# Cobot palletizing cell for two pallets

**Who needs it, and why**
- Small food and packaging plants still stack cartons by hand. They want a ready-built cell in which a collaborative arm takes cartons from an infeed conveyor and fills two pallets in turn.
- Automation dealers install it, fit other tools and service it on site.

**Work**
- Cartons up to 20 kg: 410 to 440 mm long, 320 to 440 mm wide, 210 to 390 mm high
- 8 cartons a minute while nobody is near
- Stacks up to 1,400 mm including the pallet, with gaps of at most 10 mm between cartons

**Fits to**
- Pallets ISO 6780, 1,200 x 1,000 x 127 mm, brought by pallet truck and placed without measuring
- The plant's roller line, 745 mm high, with cartons arriving long side leading
- Tool face ISO 9409-1-50-4-M6
- 230 V, 16 A, single phase; air at 6 bar, at most 300 L/min

**Limits**
- Floor area 3.7 m wide by 3.3 m long, with both pallets; ceiling 2.7 m
- At most 500 kg without pallets
- Indoors, 5 to 40 °C, cardboard dust; nothing on the arm that a carton can snag

**People**
- No fence. Near people: at most 250 mm/s and 100 N (ISO/TS 15066), safety functions to PL d. The site's own scanners may release full speed.
- A carton stays held in an emergency stop, and for 4 s if the air fails.
- A trapped person can be freed without drive power.

**Volume and making**
- 150 cells a year
- We cut, bend, weld, machine, coat and assemble. Regular suppliers cast, forge, mould, extrude, print, cut rubber and foam, and make circuit boards.

---

## How far the arm must reach

The pallets lie beside a 780 mm base, from 405 to 1,405 mm off its centreline. The narrowest carton's centre at the far front corner is 1,245 mm out and 413 mm forward, so 1,312 mm from the base axis.

The first wrist axis runs 355 mm above the carton's top. It works between 692 mm (a 210 mm carton on the pallet) and 2,195 mm (a 390 mm carton carried 50 mm over a finished stack). I put the shoulder at 1,401 mm, near the middle. The wrist axis is then at most 1,353 mm from the shoulder at the low end and 1,399 mm at the high end. Links of 800 and 700 mm reach 1,500 mm. The tightest fold, at the pallet's near edge with the first wrist level with the shoulder, bends the elbow by 150° of its 160°.

## What stands between the pallets

| Chosen | Alternative | Why it loses |
|---|---|---|
| Arm on a column | Portal over both pallets | The tool needs 1.5 m of stroke; a rigid ram would stand over 3.3 m high, under a 2.7 m ceiling |
| Fixed column | Lifting column | The arm already reaches top and bottom; a lift adds an axis under the whole arm |
| Steel column inside the cabinet | Cabinet walls carry the arm | Door and panel openings take most of each side wall |
| Vacuum from above | Side jaws | Jaws don't fit in 10 mm gaps |
| Hose and harness inside the joints | Outside the arm | Loops would snag on cartons |

The column is a 200 x 200 x 6 mm tube. Under the shoulder's peak of 841 N m its top tilts by ML/EI = 0.14 mrad, or 0.23 mm at 1,650 mm. Four feet anchor the base to the floor.

For the pallets, the deck's edge stands out by 15 mm as a side datum with a ramp at each end. A stop on a cross beam meets the pallet's middle stringer. The truck pushes until it touches.

## Torque at each joint

Each joint has a frameless motor and a hollow 160:1 strain wave reducer. Three joint sizes serve six axes.

| Axis | Gravity load, N m | Continuous, N m | Peak, N m | Brake, N m |
|---|---|---|---|---|
| Shoulder | about 580 | 586 | 841 | 800 |
| Elbow | about 305 | 281 | 484 | 480 |
| First wrist | 45 | 64 | 120 | 120 |

The wrist figure is 30 kg (carton, gripper, last joint) x 9.81 x 0.152 m. Shoulder and elbow are estimates, still to be tested: the shoulder's for the far corner, the elbow's for a level forearm. The shoulder motor gives 6.6 x 160 x 0.6 = 634 N m, so its reducer sets the limit. The elbow passes its continuous rating by 9 % while the forearm is level, as when a carton crosses a high stack. That rating limits the average over a cycle, which I put at 240 N m. This stays open until the average is measured: over 281 N m, a larger reducer and a thicker elbow are needed.

The brakes sit on the motor shafts, where 5 N m is enough to hold 800 N m at the joint.

## A joint that is built on the bench

Reducer, motor, brake and the motor's encoder ring form a cartridge that slides into a cast T-shaped shell. The motor's air gap is only 0.6 mm, so each housing has its reducer, stator and bearing seats turned in one chucking. The drive board lies under the cap with all plugs on top.

The upper arm is a 110 x 5 mm aluminium tube, bonded, pinned and screwed. At its bored and drilled end, 841 N m gives about 30 MPa. The holes' notches can triple that, close to the 97 MPa that 6061-T6 bears in fatigue, so this joint's life must be worked out before release.

## Holding a dusty carton

Lifting 20 kg at 3 m/s² takes 256 N. A foam pad has 48 cells of 28 mm; at 35 kPa below ambient they hold 48 x 616 mm² x 0.035 = 1,030 N. Each cell draws through a 1 mm restrictor, so a few cells over a flap gap don't spoil the rest.

## Bringing cartons to one spot

Eleven rollers at 90 mm pitch keep at least three under a 320 mm carton. The middle one holds a 24 V gearmotor and drives the others by round belts at 0.3 m/s. The left rail and the end stop are the carton's datums. An adjustable guide leaves 3 mm of play, less than the stacking gap. Its rods allow lanes from 409 mm; the rails stand 494 mm apart and limit the wide end.

## Materials and processes at 150 a year

| Pieces | Material | Process, and what it asks |
|---|---|---|
| Base, pedestal, locators | S235 | Sawn tube and laser-cut plate, welded; the arm's seat is milled 1 mm deep after welding |
| Cabinet | DC01, 2 mm | Laser, press brake; walls spot-welded at their laps |
| Joint shells, elbow tee | A356 | Sand cast; stock on the three openings, which are milled |
| Housings, hubs, board carriers, arm foot, adapters, tool flange | 6061 | Turned, then drilled in jigs; hubs and carriers are also milled |
| Rotor and output shafts | C45; 304 | Turned |
| Arm tubes | 6061 | Sawn, bored at the ends |
| Caps | PC-ABS | Injection moulded, 0.6° draft; 7 a cell in three sizes |
| Adapter plate, gripper body | 6061 | Milled from two sides |
| Suction plate, gasket, foam pad | 5052, EPDM, foam | Laser; steel-rule die for the foam |
| Gripper stem | S235 | Turned flanges, sawn tube, welded, zinc-plated |
| Conveyor | S235; guide 6063 | Laser and bent; welded stands |
| Bands; toe | NBR; PA12 | Cut from sleeve; printed |
| Electrical plate, connector bracket | DX51D | Laser; the plate is bent |
| Drive boards, thermal pads | FR4, silicone | Board maker; laser |

Bought parts include reducers, motors, brakes, encoders, bearings, seals, rollers, ejector, switchgear and controllers.

## Power, signals and air

A 48 V, 62 A supply feeds the arm; moves are planned within 2.8 kW. The harness runs from board to board through the hollow shafts. The air hose is 8 mm up to the elbow and 6 mm beyond, with a swivel elbow in each joint. Each joint has two read heads and two monitoring channels, and either channel can close the brake.

The arm's 48 V supply dies with the mains, and the brake release would die with it. So a 24 V, 3.2 Ah battery on the pedestal backs up the control supply, and a converter makes the release's 48 V from that. The battery also keeps the screen, PLC and safety controller alive, through which the joint is chosen. With the rollers cut, the fuses let through at most 6 A x 24 V + 48 W / 0.9 = 197 W. At that rate a lead battery gives about half of its 77 Wh, enough for 11 minutes.

A 10 L receiver falling by 2 bar gives 20 L of free air, or 5 s at 240 L/min. Non-return valves back it up.

## Assembly and service

1. Weld and coat the base, pedestal, cabinet and stands.
2. Bolt the pedestal down, fit the electrical plate and controller, and lower the cabinet over them.
3. Fit doors, console, roof, release battery and arm foot.
4. Build each cartridge, slide it into its shell, then join the arm from the base outward, drawing hose and harness through.
5. Plug in and lower the arm, and screw on the gripper.
6. Dock the conveyor with its strap, anchor the base and set the joint zeros.

A drive board is changed with only its cap off, once its plugs and the hose are pulled. Doors lift off when open, once their earth lead is undone. The release battery comes out sideways, behind the left side panel.

## Check against the brief

| Target | Verdict |
|---|---|
| 20 kg over the whole pallet | Within peak torques: with 31 % more for lifting at 3 m/s², about 760 of 841 N m at the shoulder and 400 of 484 at the elbow; elbow 9 % over continuous with a level forearm, shoulder 1 % under at the far corner; to be tested |
| Carton sizes | Met: lanes of 413 to 443 mm needed, 409 to 494 mm available. The narrowest, 320 mm, takes the 270 mm gripper; the lowest one's top, at 955 mm, clears the guide's posts at 855 mm |
| 8 a minute | To be tested: two 130° swings take 2.2 s of 7.5 s at full speed, without starts, stops, strokes and gripping; the whole cycle must be worked out first. At 250 mm/s it can't be held |
| 1,400 mm stacks | Reach met, 1,399 of 1,500 mm; paths round the stack to be tested |
| Gaps of 10 mm | 3 mm of lane play; to be tested |
| Pallets placed unmeasured | Side datum and end stop; to be tested with worn pallets |
| Line height | Met, 745 mm on levelling feet |
| Tool face | Met: four M6 on a 50 mm circle, 31.5 mm recess, 6 mm dowel |
| 230 V, 16 A | 3.4 kW is 14.8 A at a power factor of 1, and 16 A at 0.92; to be tested. Below that, the arm's 2.8 kW must come down |
| Air | 240 L/min planned; to be tested |
| Floor area | Met, 3.32 x 2.91 m of 3.7 x 3.3 m |
| Ceiling | Met when palletizing: elbow and wrist stay under 2.3 m. Stretched upright the arm would pass 2.7 m, so the arm controller is set to keep all of it under 2.5 m |
| 500 kg | The pieces add up to 457 kg, without cables and hoses; to be weighed |
| Dust, 5 to 40 °C | Seals and filter fan fitted; to be tested, once the heat in joints and cabinet at 40 °C is calculated |
| Nothing to snag | Met, no hose or cable outside the arm |
| 250 mm/s, 100 N, PL d | Two monitoring channels in each joint; to be validated |
| Carton held | In an emergency stop by valve and ejector, both normally open; without air for 5 s by calculation, 4 s asked; to be tested |
| Freeing a person | A key switch opens one chosen brake. The arm can be swung or lifted, not dropped; to be tested. In a power cut a battery feeds both the release and the choice of joint, for 11 minutes by calculation; to be tested, also at 5 °C. Once it is flat, the release waits for the mains. Switching off at the isolator drains it too, so a power cut soon after the next start could find it flat; still to be solved: the back-up must switch off while it has charge for a release, and wake by a second contact on the key switch, whose only one lies behind the converter |
| 150 a year | Met by the processes; only the caps need steel moulds |

Weak spots: the thin continuous torque at shoulder and elbow, and a rate that depends on the site's scanners.

design.py (build123d, millimetres) builds the pieces and their assembly, and ends with product, the parts list, where each made piece names the folder of its shop programs. Its other words: bodies: what moves as one, the first standing still; joins: how the copies of a body hold; joints: a tree, each at 0 in the pose drawn; stops: copies that meet at the end of a range; couples: gears, screws, belts and cables; cables: drawn only; order: each copy with the way it comes from, and how far; show: about six seconds of the product at work; stands: false if it is held, hung or bolted down; mounted: what a wall, door or bench holds; yearly: how many are made in a year; spec: the ratings, loads, sizes and flows of such a product; drives: what moves each axis; tools: tool points with their payload. Part 1 of 5:

FILE: design.py
"""Dual-station cobot palletizing cell: base, cabinet, six-axis arm, vacuum gripper and roller conveyor."""

import math
from collections import defaultdict
from functools import cache
from typing import NamedTuple

from build123d import *


# The origin lies on the floor under the base axis of the arm; the console faces -y.
UP = (Align.CENTER, Align.CENTER, Align.MIN)
DOWN = (Align.CENTER, Align.CENTER, Align.MAX)
FLIP = Rot(180, 0, 0)
PITCH = {3: 0.5, 4: 0.7, 5: 0.8, 6: 1, 8: 1.25, 10: 1.5, 12: 1.75}
CLEARANCE = {3: 3.4, 4: 4.5, 5: 5.5, 6: 6.6, 8: 9, 10: 11, 12: 13.5}
SOCKET_HEAD = {3: (5.5, 2.5), 4: (7, 3), 5: (8.5, 4), 6: (10, 5), 8: (13, 6), 10: (16, 8), 12: (18, 10)}  # ISO 4762: head, key
BUTTON_HEAD = {4: (7.6, 2.2, 2.5), 6: (10.5, 3.3, 4), 8: (14, 4.4, 5)}  # ISO 7380: head, height, key
SUNK_HEAD, SUNK_BY = 2.24, 0.3  # ISO 10642: head over thread; its depth under the crown of a round wall
LEAD = 0.5  # lead-in chamfer
EDGE_BREAK = 0.3  # on cut edges that a hand meets; sheets too large for the tumbler are brushed by hand
SLIP = 0.04  # play of a bought unit's ground pilot
DOWEL_SLIP = 0.05  # what goes on over two pressed dowels is reamed so much wider, with a stock oversize reamer
BOND, TUBE_BOND = 0.05, 0.2  # play of a bonded seat: between machined faces, and of a tube
BEARING_GRIP, BEARING_FLOAT = 0.012, 0.02  # k5 on the rotor shaft; G6 in a housing, where the outer ring floats
PRESS, BOUGHT_PRESS = 0.04, 0.1  # of an output shaft in its hub; of a moulded or pressed part in or on its seat
CLINCH_HOLE = 5.4
PANEL_THREAD, PANEL_HOLE = 22, 22.3  # IEC 60947-5-1 panel hole
GLAND_THREAD, GLAND_HOLE = 20, 20.2  # EN 62444, M20 x 1.5
RIVET_NUT_HOLE, RIVET_NUT_HEAD = 9, 1.5  # blind rivet nut M6
GUARD_THREAD, GUARD_HOLE = 16, 16.2  # IEC 61076-2-101 M12 panel socket, M16 x 1.5
POWER_THREAD, POWER_HOLE = 32, 32.2  # the base connector, M32 x 1.5
WELD_NUT, WELD_COLLAR, WELD_NUT_HOLE = (14, 6.5), (10.4, 0.9), 10.5  # DIN 929 M8: across flats and height; its centring collar; the hole for that

# ---- Base
BASE_W, BASE_FRONT, BASE_REAR, BASE_GAP = 780, -845, 950, 12
RAIL_W, RAIL_H, RAIL_WALL, RAIL_R = 50, 100, 4, 8
DECK_T = 6
DECK_Z = BASE_GAP + RAIL_H + DECK_T
ANCHOR_X, ANCHOR_W, ANCHOR_H, ANCHOR_TOE, ANCHOR_R, ANCHOR_HOLE = 340, 80, 75, 100, 8, 15
ANCHOR_BOLTS = [(-20, 56), (20, 56)]  # across, height
ANCHOR_BLOCK = (50, 30)  # between foot and rail: height and depth
BEAM, BEAM_WALL, BEAM_R, BEAM_Y = 100, 3, 6, 860
BEAM_LEN = 1260  # its outer end
BEAM_FLANGE_W, BEAM_BOLTS = 170, (140, 60)
SENSOR_ON_BEAM, SENSOR_HOLES = 420, 24
PLUG_T = 2
LEDGE, LEDGE_Y, LEDGE_RAMP = 15, (-530, 510), 85  # the deck's edge stands out as the pallet's side datum, with a ramp at each end

# ---- Pedestal
COLUMN, COLUMN_WALL, COLUMN_R = 200, 6, 12
SOLE, SOLE_T, SOLE_PITCH = 290, 15, 124
HEAD_W, HEAD_FRONT, HEAD_REAR, HEAD_T, HEAD_R, HEAD_Z = 264, -132, 312, 20, 10, 1165
SEAT_SKIM, SEAT_REAR = 1, 132  # the adapter plate's seat is milled after welding
HEAD_GAP, HEAD_SEAL, HEAD_SEAL_PRESS = 3, (12, 2, 3.7, 7), 0.4  # the roof clears the head; width and thickness of the seal's cap, and of its stem
FOOT_DOWEL, FOOT_DOWEL_SUNK = (8, 50), 13  # from the head through the adapter plate into the foot
ADAPTER, ADAPTER_T, ADAPTER_R, ADAPTER_BOLTS, ADAPTER_SINK = 250, 25, 25, 208, 13
RISER_HOLE = 70  # cable way up into the arm
COLUMN_PORTS, PORT_D = (620, 900), 25  # heights of the cable port in front and the hose port behind
COVER_W, COVER_L, COVER_H, COVER_Y = 210, 160, 70, 220
VALVE_SCREWS, VALVE_PORT_X, VALVE_PORT = 100, 80, 30
SEAT_Z = HEAD_Z - SEAT_SKIM
ARM_Z = SEAT_Z + ADAPTER_T

# ---- Cabinet
SHEET, SHEET_R = 2, 2
BEND = SHEET + SHEET_R
CAB_W, CAB_REAR, CAB_FRONT, CAB_TOP = 380, 345, -802, 1153
SLOPE_Y, SLOPE = -555, 49
FRONT_W, FLANK = 236, 28  # flat middle of the front; angle of its flanks
FLANK_LEN = ((CAB_W - FRONT_W) / 2 - SHEET - BEND) / math.cos(math.radians(FLANK))
SIDE_FRONT = CAB_FRONT + BEND + FLANK_LEN * math.sin(math.radians(FLANK))
LIP, LIP_HOLE, LIP_SHORT, LAP = 26, 13, 35, 22  # flanges and weld laps of the walls
LIP_X = CAB_W / 2 - BEND - LIP_HOLE
ROOF_FRONT, ROOF_SEAM = -85, 0.3  # the seam between roof and console is filled with sealant
FLOOR_SCREWS, ROOF_SCREWS, CONSOLE_SCREWS, SLOPE_SCREWS = (-680, -220, 260), (-45, 290), (-500, -125), (60, 250)
DOOR_REAR, DOOR_FRONT, DOOR_LOW, DOOR_TOP, DOOR_KNEE, DOOR_LAP = -125, -705, 160, 1075, -520, 15
DOOR_GAP, DOOR_TAPE = 2, (12, 3)  # the foam tape is squeezed by a third
PANEL_FRONT, PANEL_REAR, PANEL_LAP, PANEL_TAPE = -107, 322, 24, 20
HINGE_Y, HINGE_OUT, HINGE_D, HINGE_L, HINGE_Z = -119, 6, 10, 60, (300, 930)
LOCK_Y, LOCK_Z = -645, 600
LOCK_FLATS, LOCK_STUD, LOCK_STUD_LEN = 20, 95, 12  # flats on the barrel, and an M6 stud so far under it, keep the lock from turning
RELEASE_Y, RELEASE_Z = -450, 1112  # the brake release's key switch, in the right wall
# The stiffeners reach into the opening and end just under its top edge, so that a shut door can't be lifted off its pins.
STIFFENER, STIFFENER_Y, DOOR_LIFT = 20, (-480, -260), 3
STIFFENER_LEN, STIFFENER_Z = DOOR_TOP - DOOR_LOW - 2 * (DOOR_LAP + DOOR_LIFT), (DOOR_LOW + DOOR_TOP) / 2
SCREEN_W, SCREEN_H, SCREEN_AT, SCREEN_RIM = 324, 240, 146, 18  # its case holds a 12.1 inch module of 278 x 184
BUTTON_ROW, BUTTON_PITCH = 302, 58
LAMP_X, LAMP_Y, PILOT_X, PILOT_Y = 128, -385, 57, -505
ISOLATOR, ISOLATOR_Z, ISOLATOR_SCREWS = 76, 617, 48
FILTER, FILTER_CUT, FILTER_SCREWS, FILTER_Z = 168, 126, 148, 338
OUTLET_Z, GLAND_Z, GLAND_X = 950, 200, (-105, -35, 35, 105)
GUARD_X, GUARD_Z = (-95, -60), 400  # sockets for a scanner or light curtain at each station
TOE_H, TOE_WALL, TOE_BLEND, TOE_SCREWS = 100, 3, 10, (-50, 50)
CONTROLLER, CONTROLLER_Y, CONTROLLER_FEET = (257, 505, 462), -440, (284, 400)
GEAR_FRONT, GEAR_REAR, GEAR_LOW, GEAR_TOP = -570, -116, 650, 1060  # electrical plate
OUTRIGGER_W, OUTRIGGER_LEN, GEAR_BOLT_Y = 30, 460, (-150, -335, -520)  # two tubes on the pedestal carry its top and bottom edge
DIN_Z, DIN_Y, DIN_LEN, DIN_SCREWS = (970, 750), -345, 400, 370
DUCT, DUCT_Z, DUCT_SCREWS, DUCT_PITCH = (350, 80, 82), 855, 330, 12.5
SUPPLY, SUPPLY_Z, RESISTOR, RESISTOR_Z, UNIT_Y = (280, 178, 64), 875, (200, 60, 30), 715, -350
EARTH_X, EARTH_Z = -60, 680  # earth screw on the pedestal, earth stud on the rear wall
DOOR_EARTH, CONSOLE_EARTH = (-170, 500), (-100, -200)  # earth studs
LOCK_WASHER = {4: (4.3, 8, 0.5), 6: (6.4, 11, 0.7)}  # DIN 6798 A: bore, outside, thickness
AIR_X, AIR_Z, AIR_SCREWS, AIR_PORT = 85, 560, 50, 35  # the filter regulator, outside on the rear wall
TANK_D, TANK_LEN, TANK_Z, TANK_SCREWS, TANK_OUTLET = 150, 620, 550, (168, 360), 230  # the air receiver, behind the pedestal
BATTERY, BATTERY_Z, BATTERY_SCREWS = (150, 150, 75), 790, (100, 176)  # for the brake release, on the pedestal's left; it passes the side panel's opening

# ---- Conveyor
BELT_NEAR, BELT_LEN, BELT_W, BELT_LOW, BELT_TOP = 950, 1010, 500, 632, 772
BELT_Y = BELT_NEAR + BELT_LEN / 2
CHANNEL_T, CHANNEL_TOP, CHANNEL_FOOT = 3, 20, 50
FLARE, FLARE_LEN, FLARE_LOW = 15, 100, 738  # at the entry each rail's top is bent outward: angle, length and lower edge
MOTOR_HEX, MOTOR_THREAD, MOTOR_STUB, MOTOR_NUT = 11, (12, 1.25), 16, (17, 6)  # the motor roller's hollow shaft and its nut
ROLLERS, ROLLER_PITCH, ROLLER_D, ROLLER_Z = 11, 90, 50, 720
CORD_D, CORD_R, CORD_X = 5, 21.5, (190, 212)  # round belts
LEG, LEG_WALL, LEG_R, LEG_LOW, LEG_SPAN, LEG_PLATE_T = 50, 2, 4, 50, 550, 10
TIE_Z = (DECK_Z - RIVET_NUT_HEAD - LEG / 2, 320)
LEG_X = BELT_W / 2 - CHANNEL_T - LEG / 2
STOP_LOW, STOP_TOP, STOP_FLANGE, STOP_BOLTS = 440, 780, 20, (660, 725)
GUIDE_Z, GUIDE = 795, (880, 12, 40)
LANE_PLAY = 3  # the left rail and the end stop are the carton's datums; the guide is set this much wider than the carton in hand
GUIDE_FLARE, GUIDE_BEND = 130, 100  # its entry is bent outward by FLARE: straight length and radius
POST_SPAN, POST_OUT, POST_TOP, POST_BOLTS = 416, 32, 855, (655, 680)
ROD_D, ROD_LEN, ROD_SIDE, ROD_HEAD, ROD_BLOCK = 14, 120, 16, (18, 3), (24, 32)  # the guide's cross rods pass beside the posts, in blocks with a clamp screw
PHOTOCELL_IN = 35  # its beam passes between the stop and the side guide
STRAP_W, STRAP_BOLTS = 80, (-22, 22)

# ---- What the cell works on
PALLET, PALLET_Y = (1000, 1200, 127), -18
PALLET_X = BASE_W / 2 + LEDGE + PALLET[0] / 2
STACK_CORNER = (-1335, -455)
CARTONS = {"Low carton": (436, 436, 390), "Middle carton": (430, 436, 345), "Top carton": (385, 410, 290), "Held carton": (320, 420, 215)}
STACK_PITCH, CARTON_GRAMS = 440, 20000

# ---- Arm
FOOT_H, FOOT_D, FOOT_WALL, FOOT_FLANGE, FOOT_FLANGE_T, FOOT_PCD = 109, 180, 8, 232, 14, 210
UPPER_ARM, FOREARM = 800, 700
BASE_TURN, SHOULDER_LIFT, ELBOW_BEND = -12, 11.5, 94.5
SEAM_TILT = 10  # the caps sit on a slant, low on the side away from the branch
OUTPUT_Z = -3  # the reducer's output face, from the shell's mouth
# By friction alone (0.15) the hubs' screws carry 930, 540 and 140 N m, which is more than the reducers' peaks.
DOWEL_OUT, SLOT_PLAY, SLOT_RUN = 7, 0.02, 2  # a dowel stands out of the output face; its room across and along the hub's slot
SEAT_DOWEL_IN = 3.5  # the dowel of the reducer's case reaches so far into the shell
CAP_WALL, CAP_FLOOR, DRAFT = 2.5, 4, 0.6
CAP_GAP, CAP_TAPE = 1.3, (2.5, 2)  # a cap stands on three feet, and squeezes its foam tape by 35 %
BAND_SHOULDER, BAND_STRETCH = 1.5, 0.02
POST_ANGLES = (60, 180, 300)
# Behind a brake, as heights over its top: the two encoder rings, the output shaft's bearing and the board carrier's roof
MOTOR_RING_Z, OUTPUT_RING_Z, STEADY_Z, ROOF_Z = 1, 8.5, 12, 20.5
RING_HUB, RING_TRACK, READER, READER_GAP, READER_SCREWS = 4.5, 2, (11, 30, 8), 0.4, 23
ROOF_T, CARRIER_PILOT, PAD_T, PAD_GAP, BOARD_T, BUSH_H = 8, 4, 1, 0.85, 1.6, 3
CARRIER_ANGLES, BOARD_ANGLES = (0, 90, 236), (60, 180, 310)  # off pitch, so that each goes on one way only
LEAD_ANGLE, BRAKE_ANGLE, READER_ANGLES = 120, 162, (45, 315)  # the motor's leads, the brake's socket, and a read head for each safety channel
BRAKE_RIM, RELIEF_DEEP, RELIEF_R = 2, 3.5, 2.5  # the rim that centres a brake; the carrier's pockets under the plugs' pins
THIN_LEAD, READER_WAY, SOCKET_H, PAST_RIM = 2.5, 12, 7.5, 4  # the leads of brake and read heads: a plug's way out of the carrier, its height, their way round the board
FEED_D, HOSE_D = 8, 6  # PU hose: 8 x 5.5 from the valve up to the elbow, and 6 x 4 through the wrists
HOSE_SIDE, WIDE_SIDE, HARNESS_SIDE = 3.3, 6, -4.1  # off the axes: the hose in narrow and wide joints, and the harness
SWIVEL_LEG, SWIVEL_DOWN, SWIVEL_OUT, SWIVEL_DEEP = {FEED_D: (13, 5), HOSE_D: (10, 3.6)}, 20, 18, 12  # the hose's swivel elbows: a leg's outside and bore, by its hose
UNION, UNION_SIDE, UNION_Z = (13.2, 29.4), 24, ARM_Z + 10  # where the hose parts in the foot
BASE_PLUG_X, BASE_PLUG_D, BASE_PLUG_H, BASE_PLUG_OUT, BRACKET = 12, 40, 36, 26, (44, 100, 84)  # where the harness parts; its bracket and screw pitch


class Plug(NamedTuple):
    """A keyed plug on top of a drive board, whose pins pass through it."""

    pitch: float
    height: float  # mated
    relief: tuple  # the room that its pins need under the board: outward, and along
    pegs: tuple = ()  # the holes for its locating pegs, to its maker's drawing: outward, along and diameter


MEGA_FIT_8, MEGA_FIT_6 = Plug(5.7, 24, (15, 26), ((5.62, 11.03, 1.8),)), Plug(5.7, 24, (15, 21), ((5.62, 8.18, 1.8),))
MICRO_FIT_6, XT30 = Plug(3, 17, (9, 15), ((2.44, -6, 1.02), (2.44, 6, 1.02))), Plug(5, 16, (9, 13))


class Tail(NamedTuple):
    """What sits behind a motor: rear bearing, brake, encoders, board carrier and drive board."""

    bearing: tuple  # bore, outside, width
    spring: tuple  # its wave washer: bore, outside, sheet, fitted height
    brake_seat: float
    ring_seat: float
    bore: float
    tube: tuple  # output shaft: outside, wall
    steady: tuple  # its bearing: bore, outside, width
    nut: tuple  # pitch, across flats, height
    brake_d: float
    brake_h: float
    brake_pcd: float
    brake_watts: float
    brake_screw: int  # long enough for two diameters of thread in the housing
    ring_d: float
    screw: int
    cup: tuple  # board carrier: outside, bore
    cup_screw: tuple
    cup_screw_r: float
    board_d: float
    board_hole: float
    board_screw_r: float
    boss_d: float  # the carrier's three bosses, on which the board is screwed down
    plug_r: float
    plugs: tuple  # the harness's: angle and kind
    harness_d: float
    lanes: tuple  # the harness's bundles lie side by side
    motor_plug: Plug
    motor_plug_r: float
    wire_r: float  # the motor has two wires a phase, which pass the housing in one hole
    wire_d: float
    wire_pitch: float
    wire_way: float
    slot: float  # in the carrier's wall, for the leads of motor and brake


BIG_TAIL = Tail(
    bearing=(35, 47, 7), spring=(39.2, 46.6, 0.6, 2.2), brake_seat=34, ring_seat=33, bore=29, tube=(27, 3), steady=(25, 37, 7), nut=(1.5, 28, 4),
    brake_d=80, brake_h=22, brake_pcd=68, brake_watts=12, brake_screw=30, ring_d=50, screw=4, cup=(108, 102), cup_screw=(5, 50), cup_screw_r=45,
    board_d=112, board_hole=35, board_screw_r=48, boss_d=8, plug_r=43, plugs=((204, MEGA_FIT_8), (268, MEGA_FIT_8), (332, XT30)), harness_d=6.5, lanes=(-3.3, 3.3),
    motor_plug=MEGA_FIT_6, motor_plug_r=37, wire_r=44.3, wire_d=2.6, wire_pitch=7.2, wire_way=5.5, slot=32)
SMALL_TAIL = Tail(
    bearing=(20, 32, 7), spring=(26.4, 31.6, 0.4, 1.6), brake_seat=19.5, ring_seat=19, bore=17, tube=(16, 1.5), steady=(15, 24, 5), nut=(0.5, 17, 3),
    brake_d=52, brake_h=14, brake_pcd=44, brake_watts=6, brake_screw=20, ring_d=32, screw=3, cup=(76, 71), cup_screw=(4, 40), cup_screw_r=31,
    board_d=76, board_hole=18, board_screw_r=33, boss_d=6, plug_r=29, plugs=((204, XT30), (264, XT30)), harness_d=4.5, lanes=(0,),
    motor_plug=MICRO_FIT_6, motor_plug_r=24, wire_r=29.5, wire_d=1.6, wire_pitch=4.5, wire_way=3.5, slot=22)


class Joint:
    """One size of joint. z runs from the shell's mouth to its cap, x toward its branch."""

    def __init__(self, **sizes):
        vars(self).update(sizes)
        self.seat = OUTPUT_Z + self.out_z  # where the reducer's flange bears
        self.shell_seat = self.seat + self.housing_flange
        self.input = self.seat + self.input_z
        self.stack_z = self.input + 2
        self.carrier = self.input + self.stack + 6  # the rotor screws bear here
        self.wall_z = self.carrier + 6
        self.back = self.wall_z + 12
        self.brake_top = self.back + self.tail.brake_h
        self.nut_z = self.brake_top + STEADY_Z + self.tail.steady[2]
        self.shaft_end = self.nut_z + self.tail.nut[2] + BUSH_H + 0.5
        self.roof = self.brake_top + ROOF_Z
        self.board = self.roof + PAD_GAP
        self.web = OUTPUT_Z - self.hub_web
        self.out_pin_angle = 180 / self.out_n
        self.cap_screw_len = 2 * self.cap_screw + CAP_FLOOR


# Reducers, motors and hubs. The high-torque (SHG) reducers last 10000 h under "nominal" at 2000 rpm; they may bear "rated" as
# their average torque, and "peak" at each start and stop, in N m. In palletizing, shoulder and elbow average 470 and 240 N m at under 400 rpm,
# which gives over 20000 h. A brake's torque, times the ratio, stays under the peak and over what the load asks. play is that of the pilots.
LARGE = Joint(
    name="Large", barrel=190, wall=6, cap_h=54, cap_r=20, cap_screw=4, tail=BIG_TAIL, brake_nm=5,
    size=40, ratio=160, speed=120, nominal=382, rated=586, peak=841, flange=175, flange_t=14, pcd=158, bolt=(6, 30), body=140, nose=140, depth=40, out_z=30, bore=46, shaft=55,
    out_d=118, out_pcd=88, out_n=12, out_bolt=(6, 20), out_pin=(8, 20), input_z=48, input_d=64, input_pcd=55, input_bolt=(4, 50),
    stator=115, stack=40, winding=6.5, gap_d=87, rotor=72, rim=2.8, slots=24, torque=6.6,
    housing_flange=6, seat_pin_len=20, pilot=148, sleeve=124, play=0.16, band=5,
    neck=11, hub_web=12, socket=172, spigot=154, spigot_len=20, spigot_bore=132, radial=(6, 20), radial_n=12, pin=(5, 14), pin_angle=60,
    grams=dict(case=5236, output=1540, input=660, stator=1248, rotor=557))
MEDIUM = Joint(
    name="Medium", barrel=156, wall=5, cap_h=40, cap_r=18, cap_screw=4, tail=BIG_TAIL, brake_nm=3,
    size=32, ratio=160, speed=120, nominal=178, rated=281, peak=484, flange=147, flange_t=11, pcd=132, bolt=(5, 25), body=115, nose=115, depth=32.5, out_z=25, bore=36, shaft=44,
    out_d=97, out_pcd=72, out_n=12, out_bolt=(5, 20), out_pin=(6, 20), input_z=39.5, input_d=54, input_pcd=45, input_bolt=(4, 30),
    stator=100, stack=20, winding=6, gap_d=75, rotor=62, rim=2.5, slots=24, torque=3.1,
    housing_flange=5, seat_pin_len=16, pilot=122, sleeve=108, play=0.16, band=4,
    neck=10, hub_web=13, socket=156, spigot=138, spigot_len=20, spigot_bore=116, radial=(6, 20), radial_n=8, pin=(4, 12), pin_angle=45,
    grams=dict(case=3060, output=900, input=400, stator=595, rotor=224))
SMALL = Joint(
    name="Small", barrel=100, wall=4.5, cap_h=36, cap_r=12, cap_screw=3, tail=SMALL_TAIL, brake_nm=0.75,
    size=20, ratio=160, speed=180, nominal=52, rated=64, peak=120, flange=95, flange_t=8, pcd=84, bolt=(3, 20), body=74, nose=70, depth=25.5, out_z=19, bore=21, shaft=26,
    out_d=62, out_pcd=46, out_n=8, out_bolt=(4, 16), out_pin=(4, 16), input_z=31.5, input_d=34, input_pcd=27.5, input_bolt=(3, 20),
    stator=70, stack=10, winding=5, gap_d=51, rotor=40, rim=2, slots=18, torque=0.75,
    housing_flange=4, seat_pin_len=12, pilot=78, sleeve=76, play=0.12, band=3,
    neck=8, hub_web=9.5, socket=86, spigot=72, spigot_len=14, spigot_bore=56, radial=(4, 14), radial_n=6, pin=(3, 10), pin_angle=60,
    grams=dict(case=938, output=276, input=120, stator=195, rotor=72))
EFFICIENCY = 0.6
# On each reducer's nose, a seal whose lip runs on the hub's face
V_RING = (6.5, 6)  # type L: section and body; it is made for a fitted width of 8 +/- 1.5, and has 7.8 and 6.8 in front of the screws' heads
FACE_SEAL = (90, 5.5, 4, 1)  # at the wrists, type RB 70: outside, fitted width, and its case's width and sheet
HUB_FACE, LIP_PRESS = -1, 0.6


class Link(NamedTuple):
    """An arm tube, and the spigots that it is pinned, bonded and screwed onto."""

    d: float
    wall: float
    spigot_len: float
    spigot_bore: float
    radial: tuple
    radial_n: int
    pin: tuple

    @property
    def seat(self):  # bored in both ends
        return self.d - 2 * self.wall + 1

    @property
    def spigot(self):
        return self.seat - TUBE_BOND


UPPER_TUBE = Link(110, 5, 30, 78, (6, 16), 8, (5, 14))
FORE_TUBE = Link(85, 4, 26, 58, (5, 12), 6, (4, 12))


class Shell(NamedTuple):
    """A T casting: a barrel with a branch that ends in a socket or, with a link, in a spigot."""

    name: str
    joint: Joint
    branch_at: float
    branch_len: float
    root_d: float
    end_d: float
    blend: float
    seam: float
    link: Link = None
    empty: bool = False  # no drive inside: its mouth is a socket

    @property
    def branch(self):
        return Plane((self.branch_len, 0, self.branch_at), (0, 0, 1), (1, 0, 0)).location


LARGE_SHELL = Shell("Large shell", LARGE, 92, 140, LARGE.socket, LARGE.socket, 5, 185)
MEDIUM_SHELL = Shell("Medium shell", MEDIUM, 105, 120, 138, 96, 8, 168, FORE_TUBE)
SMALL_SHELL = Shell("Small shell", SMALL, 72, 72, SMALL.socket, SMALL.socket, 4, 118)
ELBOW_TEE = Shell("Elbow tee", MEDIUM, 140, 115, 132, 124, 6, 200, UPPER_TUBE, True)
SHOULDER_CONE, WRIST_COLLAR = 55, 14
UPPER_LEN = UPPER_ARM - LARGE_SHELL.branch_len - SHOULDER_CONE - ELBOW_TEE.branch_len
FORE_LEN = FOREARM - MEDIUM_SHELL.branch_len - WRIST_COLLAR - SMALL_SHELL.branch_len

# ---- Tool flange ISO 9409-1-50-4-M6, and the gripper
TOOL_H, TOOL_D, TOOL_PCD, TOOL_RECESS, TOOL_BORE = 32, 63, 50, 31.5, 20
TOOL_FLOOR, TOOL_RECESS_H, STEM_PILOT = SMALL.spigot_len + 1, 7, 5
COUPLING_NOSE, PLUG_LEN, EJECTOR_PORTS = (14, 6), 14, (4.5, -5.5)  # air and power pass the flange in one plug
KEY_W, KEY_PLAY, KEY_TO, NOSE_KEY = 3, 0.2, 11.5, (2, 8)  # a rib on each half lies in a keyway on the dowel's side, and one on the nose leads in: width and reach
STEM_D, STEM_WALL, STEM_H, STEM_FLANGE, STEM_FLANGE_T, STEM_SUNK = 32, 4, 195, 80, 8, 3
GRIP_W, GRIP_L, GRIP_H, GRIP_R = 270, 400, 32, 8
GRIP_RIM, GRIP_RIB, GRIP_BRIDGE, GRIP_ROOF, GRIP_PAD, GRIP_CORNER = 12, 8, 80, 5, 15, 9
GASKET_T, GASKET_GAP = 1, 0.85
SUCTION_T, FOAM_T, SUCTION_PITCH, SUCTION_GRID = 3, 12, (40, 46), (6, 8)
# Each foam cell draws through a restrictor, so that cells beside a small carton don't spoil the vacuum; all 48 hold 1000 N at -35 kPa.
FOAM_CELL, RESTRICTOR = 28, 1
EJECTOR, EJECTOR_SCREWS, EXHAUST_X, EXHAUST_D, DROP_AT = (180, 60, 16), 160, 58, 20, (80, 92)
SEAL_CORD, SEAL_SEAT, EJECTOR_SEALS = 2, 1.5, ((0, 24), (EXHAUST_X, 24))  # O-rings round cable way and exhaust: place and bore


# ======== Holes, profiles and folds that many pieces share
class Drilled(NamedTuple):
    """A hole at a place whose z points out of the metal. kind: plain, tap, ream or sink (for a countersunk screw of size d)."""

    at: Location
    d: float
    depth: float
    kind: str = "plain"
    blind: bool = False


def profile(*points):
    """A half section (r, z), to be revolved about Z."""
    with BuildSketch(Plane.XZ) as sketch:
        Polygon(*points, align=None)
    return sketch.sketch


def turned(*points):
    with BuildPart() as part:
        revolve(profile(*points), Axis.Z)
    return part.part


@cache
def hole_shape(d, depth, kind, blind):
    r = (d - PITCH[d]) / 2 if kind == "tap" else CLEARANCE[d] / 2 if kind == "sink" else d / 2
    if kind == "sink":
        mouth = SUNK_HEAD * d / 2 + SUNK_BY
        side = [(mouth + 0.5, 0.5), (r, r - mouth), (r, -depth)]
    elif kind == "tap" and blind:
        side = [(d / 2, 1), (d / 2, -depth), (r, -depth), (r, -depth - 2 * PITCH[d])]
    else:
        side = [(d / 2, 1), (d / 2, -depth)]
    return turned((0, side[0][1]), *side, (0, side[-1][1] - (0.6 * r if blind else 0)))


def drill(holes):
    add([hole_shape(*h[1:]).moved(h.at) for h in holes], mode=Mode.SUBTRACT)


def circle_of(pcd, n, z=0, start=0):
    """Places on a bolt circle, looking along +z."""
    return [Rot(0, 0, start + 360 * k / n) * Pos(pcd / 2, 0, z) for k in range(n)]


def at_angles(r, angles, z=0):
    return [Rot(0, 0, angle) * Pos(r, 0, z) for angle in angles]


def round_of(d, n, z):
    """Places round a wall, looking outward."""
    return [Rot(0, 0, 360 * (k + 0.5) / n) * Pos(d / 2, 0, z) * Rot(0, 90, 0) for k in range(n)]


def grid(dx, dy, x=0, y=0):
    return [(x + a * dx / 2, y + b * dy / 2) for a in ((-1, 1) if dx else (0,)) for b in ((-1, 1) if dy else (0,))]


def flat(outline, holes=(), windows=(), corner=0):
    """A face: its corners, round holes (x, y, d) and the corners of its windows."""
    with BuildSketch() as sketch:
        Polygon(*outline, align=None)
        if corner:
            fillet(sketch.vertices(), corner)
        for window in windows:
            with BuildSketch(mode=Mode.SUBTRACT) as cut:
                Polygon(*window, align=None)
                fillet(cut.vertices(), 3)
        for x, y, d in holes:
            with Locations((x, y)):
                Circle(d / 2, mode=Mode.SUBTRACT)
    return sketch.sketch


def rect(x0, x1, y0, y1):
    return [(x0, y0), (x1, y0), (x1, y1), (x0, y1)]


def centred(w, h, x=0, y=0):
    return rect(x - w / 2, x + w / 2, y - h / 2, y + h / 2)


class Fold(NamedTuple):
    """A flange on the edge from start to end, with the metal on its left. Its face has x outward and y along the edge."""

    start: tuple
    end: tuple
    angle: float
    face: Sketch
    folds: tuple = ()

    @property
    def root(self):
        along = Vector(self.end) - Vector(self.start)
        return Plane(self.start, (along.Y, -along.X, 0), (0, 0, 1)).location

    @property
    def width(self):
        return math.dist(self.start, self.end)


class Blank(NamedTuple):
    """A piece of sheet from z = 0 to t, with its flanges and the holes that are drilled after cutting."""

    t: float
    face: Sketch
    folds: tuple = ()
    r: float = SHEET_R
    holes: tuple = ()


def lip(start, end, angle, length, holes=()):
    return Fold(start, end, angle, flat(rect(0, length, 0, math.dist(start, end)), holes))


def cut_edges(plate):
    """Those of a plate's outline and windows, on both its sides."""
    return plate.edges().filter_by(Plane.XY).filter_by(lambda e: not e.is_closed)


def flat_plate(face, t, edge_break):
    with BuildPart() as plate:
        extrude(face, t, dir=(0, 0, 1))
        if edge_break:
            chamfer(cut_edges(plate), edge_break)
    return plate.part


def folded(blank, edge_break=0):
    """Where a flange leaves, the edge keeps its full thickness."""
    with BuildPart() as sheet:
        todo = [(Location(), blank.face, blank.folds)]
        for at, face, folds in todo:
            add(flat_plate(face, blank.t, edge_break).moved(at))
            for fold in folds:
                root, centre = at * fold.root, blank.t + blank.r if fold.angle > 0 else -blank.r
                flange = root * Pos(0, 0, centre) * Rot(0, -fold.angle, 0) * Pos(0, 0, -centre)
                edge = Face(Wire.make_polygon([(0, 0, 0), (0, fold.width, 0), (0, fold.width, blank.t), (0, 0, blank.t)]))
                revolve(edge.moved(root), Axis((0, 0, centre), (0, -fold.angle, 0)).located(root), abs(fold.angle))
                if edge_break:
                    extrude(edge.moved(root), edge_break, dir=-Plane(root).x_dir)
                    extrude(edge.moved(flange), edge_break, dir=Plane(flange).x_dir)
                todo.append((flange, fold.face, fold.folds))
        if blank.holes:
            drill(blank.holes)
    return sheet.part


def tapped_through(points, m, t, z=None):
    return tuple(Drilled(Pos(x, y, z or t), m, t, "tap") for x, y in points)


class Bar(NamedTuple):
    """A length of box tube along x, centred on the origin; a mitred one is longest at -y."""

    length: float
    w: float
    h: float
    wall: float
    r: float
    mitred: bool = False
    holes: tuple = ()


def sawn(bar):
    with BuildPart() as tube:
        with BuildSketch(Plane.YZ):
            RectangleRounded(bar.w, bar.h, bar.r)
            RectangleRounded(bar.w - 2 * bar.wall, bar.h - 2 * bar.wall, bar.r - bar.wall, mode=Mode.SUBTRACT)
        extrude(amount=bar.length / 2 + bar.mitred * bar.w, both=True)
        if bar.mitred:
            for way in (-1, 1):
                split(bisect_by=Plane((way * bar.length / 2, 0, 0), z_dir=(-way, -1, 0)))
        if bar.holes:
            drill(bar.holes)
    return tube.part


def facing(origin, z, x=None):
    return Plane(origin=origin, x_dir=x, z_dir=z).location


# ======== Base and pedestal
BASE_Y, BASE_L, RAIL_Z = (BASE_FRONT + BASE_REAR) / 2, BASE_REAR - BASE_FRONT, BASE_GAP + RAIL_H / 2
SOLE_BOLTS = [(x * SOLE_PITCH, y * SOLE_PITCH) for x in (-1, 0, 1) for y in (-1, 0, 1) if x or y]
DECK_SCREWS = [(x, y) for x in (-LIP_X, LIP_X) for y in FLOOR_SCREWS]
CONTROLLER_SCREWS = grid(*CONTROLLER_FEET, y=CONTROLLER_Y)
STRAP_NEAR, STRAP_FAR = BASE_REAR - RAIL_W - 30, BELT_Y - LEG_SPAN / 2
COLUMN_LOW, COLUMN_TOP = DECK_Z + SOLE_T, HEAD_Z - HEAD_T
COLUMN_Z = (COLUMN_LOW + COLUMN_TOP) / 2
OUTRIGGER_X, OUTRIGGER_Y = SHEET + RIVET_NUT_HEAD + OUTRIGGER_W / 2, -(COLUMN + OUTRIGGER_LEN) / 2
OUTRIGGER_Z = (GEAR_LOW + OUTRIGGER_W / 2, GEAR_TOP - OUTRIGGER_W / 2)
GEAR_BOLTS = [(y, z) for z in OUTRIGGER_Z for y in GEAR_BOLT_Y]
PALLET_END = PALLET_Y + PALLET[1] / 2
COVER_SCREWS = grid(COVER_W + 2 * (SHEET_R + LIP_HOLE - 3), 0, y=COVER_Y)


def rail_holes(points):
    return tuple(Drilled(facing((x, -RAIL_W / 2, z), (0, -1, 0)), WELD_NUT_HOLE, RAIL_WALL) for x, z in points)


SIDE_RAIL = Bar(BASE_L - RAIL_W, RAIL_W, RAIL_H, RAIL_WALL, RAIL_R, True, rail_holes(grid(*BEAM_BOLTS, x=BEAM_Y - BASE_Y)))
END_RAIL = Bar(BASE_W - RAIL_W, RAIL_W, RAIL_H, RAIL_WALL, RAIL_R, True, rail_holes((s * ANCHOR_X + x, z - RAIL_Z) for s in (-1, 1) for x, z in ANCHOR_BOLTS))
CROSS_RAIL = Bar(BASE_W - 2 * RAIL_W, RAIL_W, RAIL_H, RAIL_WALL, RAIL_R)
LOCATOR_BEAM = Bar(BEAM_LEN, BEAM, BEAM, BEAM_WALL, BEAM_R, holes=tuple(
    Drilled(Pos(x, y, BEAM / 2), 3, BEAM_WALL, "tap") for x, y in grid(SENSOR_HOLES, 0, SENSOR_ON_BEAM - BEAM_LEN / 2)))
PALLET_STOP = Bar(BEAM_Y - BEAM / 2 - PALLET_END - PLUG_T, BEAM, BEAM, BEAM_WALL, BEAM_R)  # it meets the pallet's middle stringer
OUTRIGGER = Bar(OUTRIGGER_LEN, OUTRIGGER_W, OUTRIGGER_W, BEAM_WALL, BEAM_R, holes=tuple(
    Drilled(Pos(y - OUTRIGGER_Y, 0, OUTRIGGER_W / 2), RIVET_NUT_HOLE, BEAM_WALL) for y in GEAR_BOLT_Y))
PEDESTAL_TUBE = Bar(COLUMN_TOP - COLUMN_LOW, COLUMN, COLUMN, COLUMN_WALL, COLUMN_R, holes=(  # x is up, y to the rear, z to the left
    *(Drilled(facing((z - COLUMN_Z, s * COLUMN / 2, 0), (0, s, 0)), PORT_D, COLUMN_WALL) for z, s in zip(COLUMN_PORTS, (-1, 1))),
    Drilled(facing((EARTH_Z - COLUMN_Z, -COLUMN / 2, -EARTH_X), (0, -1, 0)), 6, COLUMN_WALL, "tap"),
    *(Drilled(facing((z - COLUMN_Z, COLUMN / 2, x), (0, 1, 0)), 6, COLUMN_WALL, "tap") for x, z in grid(*TANK_SCREWS, y=TANK_Z)),
    *(Drilled(Pos(z - COLUMN_Z, y, COLUMN / 2), 6, COLUMN_WALL, "tap") for y, z in grid(*BATTERY_SCREWS, y=BATTERY_Z))))


def deck_blank():
    half, (front, rear) = BASE_W / 2, LEDGE_Y
    side = [(half, BASE_FRONT), (half, front - LEDGE_RAMP), (half + LEDGE, front), (half + LEDGE, rear), (half, rear + LEDGE_RAMP), (half, BASE_REAR)]
    face = flat(side + [(-x, y) for x, y in side[::-1]], [(x, y, CLEARANCE[10]) for x, y in SOLE_BOLTS], corner=3)
    holes = tapped_through(DECK_SCREWS + CONTROLLER_SCREWS, 6, DECK_T) + tapped_through([(x, STRAP_NEAR) for x in STRAP_BOLTS], 6, DECK_T)
    return Blank(DECK_T, face, holes=holes)


def pedestal_pad_blank():
    return Blank(SOLE_T, flat(centred(SOLE, SOLE), corner=10), holes=tapped_through(SOLE_BOLTS, 10, SOLE_T))


def anchor_foot_blank():
    low, half = DECK_T + ANCHOR_R, ANCHOR_W / 2
    length = ANCHOR_TOE - ANCHOR_BLOCK[1] - low
    toe = flat(rect(0, length, 0, ANCHOR_W), [(length - 25, half, ANCHOR_HOLE)])
    face = flat(rect(-half, half, low, ANCHOR_H), [(x, z, CLEARANCE[8]) for x, z in ANCHOR_BOLTS])
    return Blank(DECK_T, face, (Fold((-half, low), (half, low), 90, toe),), ANCHOR_R)


def anchor_block_holes():
    return [Drilled(Pos(x, z - ANCHOR_H + ANCHOR_BLOCK[0] / 2, ANCHOR_BLOCK[1] / 2), CLEARANCE[8], ANCHOR_BLOCK[1]) for x, z in ANCHOR_BOLTS]


def make_anchor_block():
    with BuildPart() as block:
        Box(ANCHOR_W, *ANCHOR_BLOCK)
        drill(anchor_block_holes())
    return block.part


def locator_flange_blank():
    return Blank(DECK_T, flat(centred(BEAM_FLANGE_W, BEAM + 8), [(x, y, CLEARANCE[8]) for x, y in grid(*BEAM_BOLTS)] + [(0, 0, 20)], corner=5))


def pedestal_sole_blank():
    return Blank(SOLE_T, flat(centred(SOLE, SOLE), [(x, y, CLEARANCE[10]) for x, y in SOLE_BOLTS] + [(0, 0, 150)], corner=10))


def head_clamp_holes():  # under the valve cover; they hold the head on the mill
    return [Drilled(Pos(x, y, HEAD_T), CLEARANCE[6], HEAD_T) for x, y in grid(2 * VALVE_PORT_X, 0, y=COVER_Y + 45)]


def pedestal_head_blank():
    ports = [(0, 0, RISER_HOLE), *((x, y, VALVE_PORT) for x, y in grid(2 * VALVE_PORT_X, 0, y=COVER_Y))]
    small = [Drilled(Pos(x, y, HEAD_T), 4, 10, "tap", True) for x, y in COVER_SCREWS + grid(VALVE_SCREWS, 0, y=COVER_Y)]
    face = flat(rect(-HEAD_W / 2, HEAD_W / 2, HEAD_FRONT, HEAD_REAR), ports, corner=HEAD_R)
    dowels = [Drilled(at, FOOT_DOWEL[0], FOOT_DOWEL_SUNK + 1, "ream", True) for at in foot_dowels(HEAD_T - SEAT_SKIM)]
    return Blank(HEAD_T, face, holes=(*tapped_through(grid(ADAPTER_BOLTS, ADAPTER_BOLTS), 12, HEAD_T - SEAT_SKIM), *small, *dowels))


def valve_cover_blank():
    x, y, skirt = COVER_W / 2 - BEND, COVER_L / 2 - BEND, COVER_H - BEND
    w = 2 * y - 2 * SHEET
    foot = lip((skirt - BEND, 0), (skirt - BEND, w), 90, LIP_HOLE + 5, [(LIP_HOLE - 3, w / 2, CLEARANCE[4])])
    sides = [Fold((s * x, -s * w / 2), (s * x, s * w / 2), -90, flat(rect(0, skirt - BEND, 0, w)), (foot,)) for s in (1, -1)]
    ends = [lip((s * (x - SHEET), s * y), (-s * (x - SHEET), s * y), -90, skirt - 0.5) for s in (1, -1)]
    return Blank(SHEET, flat(centred(2 * x, 2 * y)), (*sides, *ends))


def foot_bolts(z):
    return circle_of(FOOT_PCD, 6, z)


def foot_dowels(z):
    return circle_of(FOOT_PCD, 2, z, 90)


def bracket_screws():
    return grid(0, BRACKET[2], BASE_PLUG_X)


def connector_bracket_blank():
    return Blank(SHEET, flat(centred(*BRACKET[:2], BASE_PLUG_X), [(BASE_PLUG_X, 0, POWER_HOLE), *((x, y, CLEARANCE[4]) for x, y in bracket_screws())], corner=5))


def adapter_plate_holes():
    foot = [Drilled(at, 10, ADAPTER_T, "tap") for at in foot_bolts(ADAPTER_T)] + [Drilled(at, FOOT_DOWEL[0] + DOWEL_SLIP, ADAPTER_T, "ream") for at in foot_dowels(ADAPTER_T)]
    return foot + [Drilled(Pos(x, y, ADAPTER_T), 4, 9, "tap", True) for x, y in bracket_screws()]


def make_adapter_plate():
    with BuildPart() as plate:
        with BuildSketch():
            RectangleRounded(ADAPTER, ADAPTER, ADAPTER_R)
            Circle(RISER_HOLE / 2, mode=Mode.SUBTRACT)
        extrude(amount=ADAPTER_T)
        with Locations(*((x, y, ADAPTER_T) for x, y in grid(ADAPTER_BOLTS, ADAPTER_BOLTS))):
            CounterBoreHole(CLEARANCE[12] / 2, 10, ADAPTER_SINK)
        chamfer(plate.edges().group_by(Axis.Z)[-1] + cut_edges(plate).group_by(Axis.Z)[0], EDGE_BREAK)
        drill(adapter_plate_holes())
    return plate.part


# ======== Cabinet. Side pieces are drawn as (y, z), front and rear as (x, z), roof and console as (x, y).
SLOPE_TAN, SLOPE_COS, SLOPE_SIN = (f(math.radians(SLOPE)) for f in (math.tan, math.cos, math.sin))
KNEE = SHEET_R * math.tan(math.radians(SLOPE / 2))  # from the console's corner to the ends of its bend
PANEL_SCREWS = [(y, z) for y in (PANEL_FRONT + 11, PANEL_REAR - 11) for z in (DOOR_LOW + 40, (DOOR_LOW + DOOR_TOP) / 2, DOOR_TOP - 40)]
BUTTON_X = [k * BUTTON_PITCH for k in range(-2, 3)]
SCREEN_SCREWS = grid(SCREEN_W - SCREEN_RIM, SCREEN_H - 80)


def under_console(y):
    return CAB_TOP - (SLOPE_Y - y) * SLOPE_TAN


def door_outline(inset=0):
    knee, front, top = DOOR_KNEE + inset * math.tan(math.radians(SLOPE / 2)), DOOR_FRONT + inset, DOOR_TOP - inset
    return [(front, DOOR_LOW + inset), (DOOR_REAR - inset, DOOR_LOW + inset), (DOOR_REAR - inset, top), (knee, top), (front, top - (knee - front) * SLOPE_TAN)]


def side_wall_blank(side):
    """side: -1 on the left, 1 on the right; the flanges point inward."""
    low, top, angle = DECK_Z + BEND, CAB_TOP - BEND, -90 * side
    set_in = BEND * math.tan(math.radians(SLOPE / 2))
    knee = SLOPE_Y + set_in
    down = lambda s: (knee - (s - set_in) * SLOPE_COS, top - (s - set_in) * SLOPE_SIN)
    end = (knee - SIDE_FRONT) / SLOPE_COS + set_in
    outline = [(SIDE_FRONT, low), (CAB_REAR, low), (CAB_REAR, top), (knee, top), down(end)]
    opening = rect(PANEL_FRONT + PANEL_LAP, PANEL_REAR - PANEL_LAP, DOOR_LOW + PANEL_LAP, DOOR_TOP - PANEL_LAP)
    holes = [(y, z, CLINCH_HOLE) for y, z in PANEL_SCREWS] + [(RELEASE_Y, RELEASE_Z, PANEL_HOLE)] * (side > 0)
    face = flat(outline, holes, [door_outline(DOOR_LAP), opening])
    y0, y1, s0 = SIDE_FRONT + LIP_SHORT, CAB_REAR - LIP_SHORT, 20
    return Blank(SHEET, face, (
        lip((y0, low), (y1, low), angle, LIP, [(LIP_HOLE, y - y0, CLEARANCE[6]) for y in FLOOR_SCREWS]),
        lip((y1, top), (knee + 10, top), angle, LIP, [(LIP_HOLE, y1 - y, CLINCH_HOLE) for y in ROOF_SCREWS + CONSOLE_SCREWS]),
        lip(down(s0), down(end - LIP_SHORT - 10), angle, LIP, [(LIP_HOLE, s - s0, CLINCH_HOLE) for s in SLOPE_SCREWS])))


def filter_cut(z):
    return [(x, y, CLEARANCE[4]) for x, y in grid(FILTER_SCREWS, FILTER_SCREWS, y=z)], centred(FILTER_CUT, FILTER_CUT, y=z)


def front_wall_blank():
    half, top = FRONT_W / 2, under_console(CAB_FRONT) - LEAD
    tall, rise = top - DECK_Z, FLANK_LEN * math.sin(math.radians(FLANK)) * SLOPE_TAN - 2
    screws, window = filter_cut(FILTER_Z)
    screws += [(x, y, CLEARANCE[4]) for x, y in grid(ISOLATOR_SCREWS, ISOLATOR_SCREWS, y=ISOLATOR_Z)] + [(0, ISOLATOR_Z, 42)]
    screws += [(x, DECK_Z + TOE_H / 2, CLEARANCE[4]) for x in TOE_SCREWS]
    right = Fold((half, DECK_Z), (half, top), -FLANK, flat([(0, 0), (FLANK_LEN, 0), (FLANK_LEN, tall + rise), (0, tall)]),
                 (lip((FLANK_LEN, 0), (FLANK_LEN, tall + rise), FLANK - 90, LAP),))
    left = Fold((-half, top), (-half, DECK_Z), -FLANK, flat([(0, 0), (FLANK_LEN, -rise), (FLANK_LEN, tall), (0, tall)]),
                (lip((FLANK_LEN, -rise), (FLANK_LEN, tall), FLANK - 90, LAP),))
    return Blank(SHEET, flat(rect(-half, half, DECK_Z, top), screws, [window]), (right, left))


def rear_wall_blank():
    half = CAB_W / 2 - SHEET - BEND
    screws, window = filter_cut(OUTLET_Z)
    holes = [(x, GLAND_Z, GLAND_HOLE) for x in GLAND_X] + [(x, GUARD_Z, GUARD_HOLE) for x in GUARD_X] + [(x, z, CLEARANCE[6]) for x, z in grid(AIR_SCREWS, 0, AIR_X, AIR_Z)]
    face = flat(rect(-half, half, DECK_Z, CAB_TOP), screws + holes + [(EARTH_X, EARTH_Z, 4)], [window])
    return Blank(SHEET, face, (lip((half, DECK_Z), (half, CAB_TOP), 90, LAP), lip((-half, CAB_TOP), (-half, DECK_Z), 90, LAP)))


def lid_holes(ys):
    return [(x, y, CLEARANCE[4]) for x in (-LIP_X, LIP_X) for y in ys]


def roof_blank():
    half, notch, front, back = CAB_W / 2, HEAD_W / 2 + HEAD_GAP, ROOF_FRONT + ROOF_SEAM, HEAD_REAR + HEAD_GAP
    outline = [(-half, front), (-notch, front), (-notch, back), (notch, back), (notch, front), (half, front), (half, CAB_REAR), (-half, CAB_REAR)]
    return Blank(SHEET, flat(outline, lid_holes(ROOF_SCREWS)))


def console_blank():
    half, notch, edge, back = CAB_W / 2, HEAD_W / 2 + HEAD_GAP, SLOPE_Y + KNEE, HEAD_FRONT - HEAD_GAP
    outline = [(-half, edge), (half, edge), (half, ROOF_FRONT), (notch, ROOF_FRONT), (notch, back), (-notch, back), (-notch, ROOF_FRONT), (-half, ROOF_FRONT)]
    lamps = [(x, y, PANEL_HOLE) for x, y in grid(2 * LAMP_X, 0, y=LAMP_Y) + grid(2 * PILOT_X, 0, y=PILOT_Y)]
    side, nose, cut = (SLOPE_Y - SIDE_FRONT) / SLOPE_COS, (SLOPE_Y - CAB_FRONT) / SLOPE_COS, half - FRONT_W / 2 - 2
    holes = [(s, x, d) for x, s, d in lid_holes(SLOPE_SCREWS)] + [(BUTTON_ROW, x, PANEL_HOLE) for x in BUTTON_X] + [(SCREEN_AT + s, x, CLEARANCE[4]) for x, s in SCREEN_SCREWS]
    window = centred(SCREEN_H - 2 * SCREEN_RIM, SCREEN_W - 2 * SCREEN_RIM, SCREEN_AT - KNEE, half)
    slope = flat([(0, 0), (side, 0), (nose, cut), (nose, CAB_W - cut), (side, CAB_W), (0, CAB_W)], [(s - KNEE, x + half, d) for s, x, d in holes], [window])
    return Blank(SHEET, flat(outline, lamps + lid_holes(CONSOLE_SCREWS) + [(*CONSOLE_EARTH, 4)]), (Fold((-half, edge), (half, edge), -SLOPE, slope),))

def side_panel_blank():
    return Blank(SHEET, flat(rect(PANEL_FRONT, PANEL_REAR, DOOR_LOW, DOOR_TOP), [(y, z, CLEARANCE[4]) for y, z in PANEL_SCREWS], corner=3))


def double_d(d, flats):
    with BuildSketch() as section:
        Circle(d / 2)
        Rectangle(flats, 2 * d, mode=Mode.INTERSECT)
    return section.sketch


def door_blank():
    with BuildSketch() as leaf:
        add(flat(door_outline(), [(LOCK_Y, LOCK_Z - LOCK_STUD, CLEARANCE[6]), (*DOOR_EARTH, 4)], corner=3))
        with Locations((LOCK_Y, LOCK_Z)):
            add(double_d(PANEL_HOLE, LOCK_FLATS + PANEL_HOLE - PANEL_THREAD), mode=Mode.SUBTRACT)
    return Blank(SHEET, leaf.sketch)


def make_door_stiffener():
    with BuildPart() as angle:
        with BuildSketch():
            Polygon((0, 0), (STIFFENER, 0), (STIFFENER, SHEET), (SHEET, SHEET), (SHEET, STIFFENER), (0, STIFFENER), align=None)
        extrude(amount=STIFFENER_LEN / 2, both=True)
    return angle.part


def make_toe():
    radius = FRONT_W / 2 / math.sin(math.radians(FLANK))
    centre = radius * math.cos(math.radians(FLANK))
    with BuildPart() as toe:
        for wall, width, mode in ((0, FRONT_W - 8, Mode.ADD), (TOE_WALL, FRONT_W - 30, Mode.SUBTRACT)):
            with BuildPart(mode=mode) as bow:
                with Locations((0, centre)):
                    Cylinder(radius - wall, TOE_H - wall, align=UP)
                fillet(bow.edges().sort_by(Axis.Z)[-1], TOE_BLEND - wall)
                Box(width, radius, TOE_H, align=(Align.CENTER, Align.MAX, Align.MIN), mode=Mode.INTERSECT)
                if wall:
                    with Locations(*((x, 0) for x in TOE_SCREWS)):
                        Box(10, radius, TOE_H, align=UP, mode=Mode.SUBTRACT)  # ribs that take the screws
        drill([Drilled(facing((x, 0, TOE_H / 2), (0, 1, 0)), 3.3, 16) for x in TOE_SCREWS])
    return toe.part


def gear_screws():
    """On the electrical plate: the screws of the DIN rails and the duct, and of the units on its back."""
    front = [p for z in DIN_Z for p in grid(DIN_SCREWS, 0, DIN_Y, z)] + grid(DUCT_SCREWS, 0, DIN_Y, DUCT_Z)
    return front, grid(SUPPLY[0] + 16, SUPPLY[1] - 40, UNIT_Y, SUPPLY_Z), grid(RESISTOR[0] + 16, 0, UNIT_Y, RESISTOR_Z)


def electrical_plate_blank():
    holes = [(y, z, CLINCH_HOLE) for group in gear_screws() for y, z in group] + [(y, z, CLEARANCE[6]) for y, z in GEAR_BOLTS]
    lips = lip((GEAR_REAR, GEAR_LOW), (GEAR_REAR, GEAR_TOP), -90, LAP), lip((GEAR_FRONT, GEAR_TOP), (GEAR_FRONT, GEAR_LOW), 90, LAP)
    return Blank(SHEET, flat(rect(GEAR_FRONT, GEAR_REAR, GEAR_LOW, GEAR_TOP), holes), lips)


# ======== Conveyor
ROLLER_Y = [(k - (ROLLERS - 1) / 2) * ROLLER_PITCH for k in range(ROLLERS)]
INSIDE_W = BELT_W - 2 * CHANNEL_T
STOP_BOLT_IN = 2 * CHANNEL_T + 11
CONVEYOR_LEG = Bar(BELT_LOW - LEG_LOW - 2 * LEG_PLATE_T, LEG, LEG, LEG_WALL, LEG_R)
CONVEYOR_TIE = Bar(2 * LEG_X - LEG, LEG, LEG, BEAM_WALL, BEAM_R, holes=tuple(Drilled(Pos(x, 0, LEG / 2), RIVET_NUT_HOLE, BEAM_WALL) for x in STRAP_BOLTS))
GUIDE_X = CARTONS["Held carton"][1] + LANE_PLAY - INSIDE_W / 2  # its face, as set for a carton that comes long side leading
GUIDE_BACK, BLOCK_X = GUIDE_X + GUIDE[1], BELT_W / 2 + POST_OUT
GUIDE_TRAVEL = (BLOCK_X + ROD_BLOCK[0] / 2 - GUIDE_BACK - ROD_LEN, BLOCK_X - ROD_BLOCK[0] / 2 - GUIDE_BACK)  # lanes of 409 to 505
GUIDE_HOLES = [Drilled(facing((y, GUIDE[1] / 2, 0), (0, 1, 0)), 6, GUIDE[1], "sink") for y, _ in grid(POST_SPAN, 0, -ROD_SIDE)]
GUIDE_STRAIGHT = GUIDE[0] - GUIDE_FLARE - 20
DRIVEN, PHOTOCELL_OUT = ROLLERS // 2, CHANNEL_T + CHANNEL_TOP / 2


def conveyor_rail_blank(side):
    """side: -1 on the left, 1 on the right, which carries the guide, x runs toward the entry on the left."""
    half, bend = BELT_LEN / 2, 2 * CHANNEL_T
    low, top, root, slit = BELT_LOW + bend, BELT_TOP - bend, half - FLARE_LEN, FLARE_LOW - CHANNEL_T
    along = lambda points: [(-side * y, *rest) for y, *rest in points][::-side]
    holes = [(y, ROLLER_Z, CLEARANCE[8]) for k, y in enumerate(ROLLER_Y) if side < 0 or k != DRIVEN] + [(STOP_BOLT_IN - half, z, CLEARANCE[6]) for z in STOP_BOLTS]
    holes += [(y, z, CLEARANCE[6]) for y, _ in grid(POST_SPAN, 0) for z in POST_BOLTS if side > 0]
    outline = [(-half, low), (half, low), (half, slit), (root - bend, slit), (root - bend, FLARE_LOW), (root, FLARE_LOW), (root, top), (-half, top)]
    with BuildSketch() as web:
        add(flat(along(outline), along(holes)))
        if side > 0:
            with Locations((ROLLER_Y[DRIVEN], ROLLER_Z)):
                RegularPolygon(MOTOR_HEX / 2 + 0.1, 6, major_radius=False, mode=Mode.SUBTRACT)  # takes the motor's torque
    legs = [(BELT_W / 2 - LEG_X - bend, y, CLEARANCE[10]) for y, _ in grid(LEG_SPAN, 0, half)]
    folds = (lip((-half, low), (half, low), 90, CHANNEL_FOOT, legs), lip(*along([(root - bend, top), (-half, top)]), -90, CHANNEL_TOP),
             lip(*along([(root, FLARE_LOW), (root, top)]), -FLARE, FLARE_LEN - 1))
    cell = [Drilled(facing((y, BELT_TOP, -PHOTOCELL_OUT), (0, 1, 0)), 3, CHANNEL_T, "tap") for y, _ in grid(SENSOR_HOLES, 0, half - PHOTOCELL_IN) if side > 0]
    return Blank(CHANNEL_T, web.sketch, folds, CHANNEL_T, tuple(cell))


def end_stop_blank():
    bend = 2 * CHANNEL_T
    half, low, top = INSIDE_W / 2 - bend, BELT_LOW + bend + 2, ROLLER_Z + ROLLER_D / 2 - 3
    right = lip((half, low), (half, top), 90, 20, [(STOP_BOLT_IN - bend + CHANNEL_T, z - low, CLEARANCE[6]) for z in STOP_BOLTS])
    left = lip((-half, top), (-half, low), 90, 20, [(STOP_BOLT_IN - bend + CHANNEL_T, top - z, CLEARANCE[6]) for z in STOP_BOLTS])
    flange = lip((half, STOP_TOP - bend), (-half, STOP_TOP - bend), -90, STOP_FLANGE)
    return Blank(CHANNEL_T, flat(rect(-half, half, STOP_LOW, STOP_TOP - bend)), (right, left, flange), CHANNEL_T)


def leg_plate_blank():
    return Blank(LEG_PLATE_T, flat(centred(LEG, LEG), corner=LEG_R), holes=tapped_through([(0, 0)], 10, LEG_PLATE_T))


def docking_strap_blank():
    holes = [(x, y, CLEARANCE[6]) for x in STRAP_BOLTS for y in (STRAP_NEAR, STRAP_FAR)]
    return Blank(DECK_T, flat(rect(-STRAP_W / 2, STRAP_W / 2, STRAP_NEAR - 20, STRAP_FAR + 20), holes, corner=8))


def make_side_guide():
    length, t, h = GUIDE
    with BuildPart() as guide:
        with BuildLine() as path:
            Line((-length / 2, 0), (GUIDE_STRAIGHT - length / 2, 0))
            bend = JernArc((GUIDE_STRAIGHT - length / 2, 0), (1, 0), GUIDE_BEND, -FLARE)
            PolarLine(bend @ 1, GUIDE_FLARE, -FLARE)
        with BuildSketch(Plane.YZ.offset(-length / 2)):
            Rectangle(t, h)
        sweep(path=path.line)
        drill(GUIDE_HOLES)
    return guide.part


# ======== The pieces of base, cabinet and conveyor
def make_side_rail():
    return sawn(SIDE_RAIL)


def make_end_rail():
    return sawn(END_RAIL)


def make_cross_rail():
    return sawn(CROSS_RAIL)


def make_locator_beam():
    return sawn(LOCATOR_BEAM)


def make_pallet_stop():
    return sawn(PALLET_STOP)


def make_outrigger():
    return sawn(OUTRIGGER)


def make_pedestal_tube():
    return sawn(PEDESTAL_TUBE)


def make_deck():
    return folded(deck_blank(), EDGE_BREAK)


def make_pedestal_pad():
    return folded(pedestal_pad_blank())


def make_anchor_foot():
    return folded(anchor_foot_blank())


def make_locator_flange():
    return folded(locator_flange_blank())


def make_pedestal_sole():
    return folded(pedestal_sole_blank())


def make_pedestal_head():
    with BuildPart() as head:
        add(folded(pedestal_head_blank()))
        drill(head_clamp_holes())
        extrude(flat(rect(-HEAD_W, HEAD_W, HEAD_FRONT, SEAT_REAR)).moved(Pos(0, 0, HEAD_T)), -SEAT_SKIM, mode=Mode.SUBTRACT)
        rim = [e for top in head.faces().filter_by(Plane.XY).sort_by(Axis.Z)[-2:] for e in top.outer_wire().edges()]
        chamfer([e for e in rim if abs(e.center().Y - SEAT_REAR) > 1], EDGE_BREAK)
    return head.part


def make_connector_bracket():
    return folded(connector_bracket_blank())


def make_docking_strap():
    return folded(docking_strap_blank(), EDGE_BREAK)


def make_left_wall():
    return folded(side_wall_blank(-1), EDGE_BREAK)


def make_right_wall():
    return folded(side_wall_blank(1), EDGE_BREAK)


def make_front_wall():
    return folded(front_wall_blank(), EDGE_BREAK)


def make_rear_wall():
    return folded(rear_wall_blank(), EDGE_BREAK)
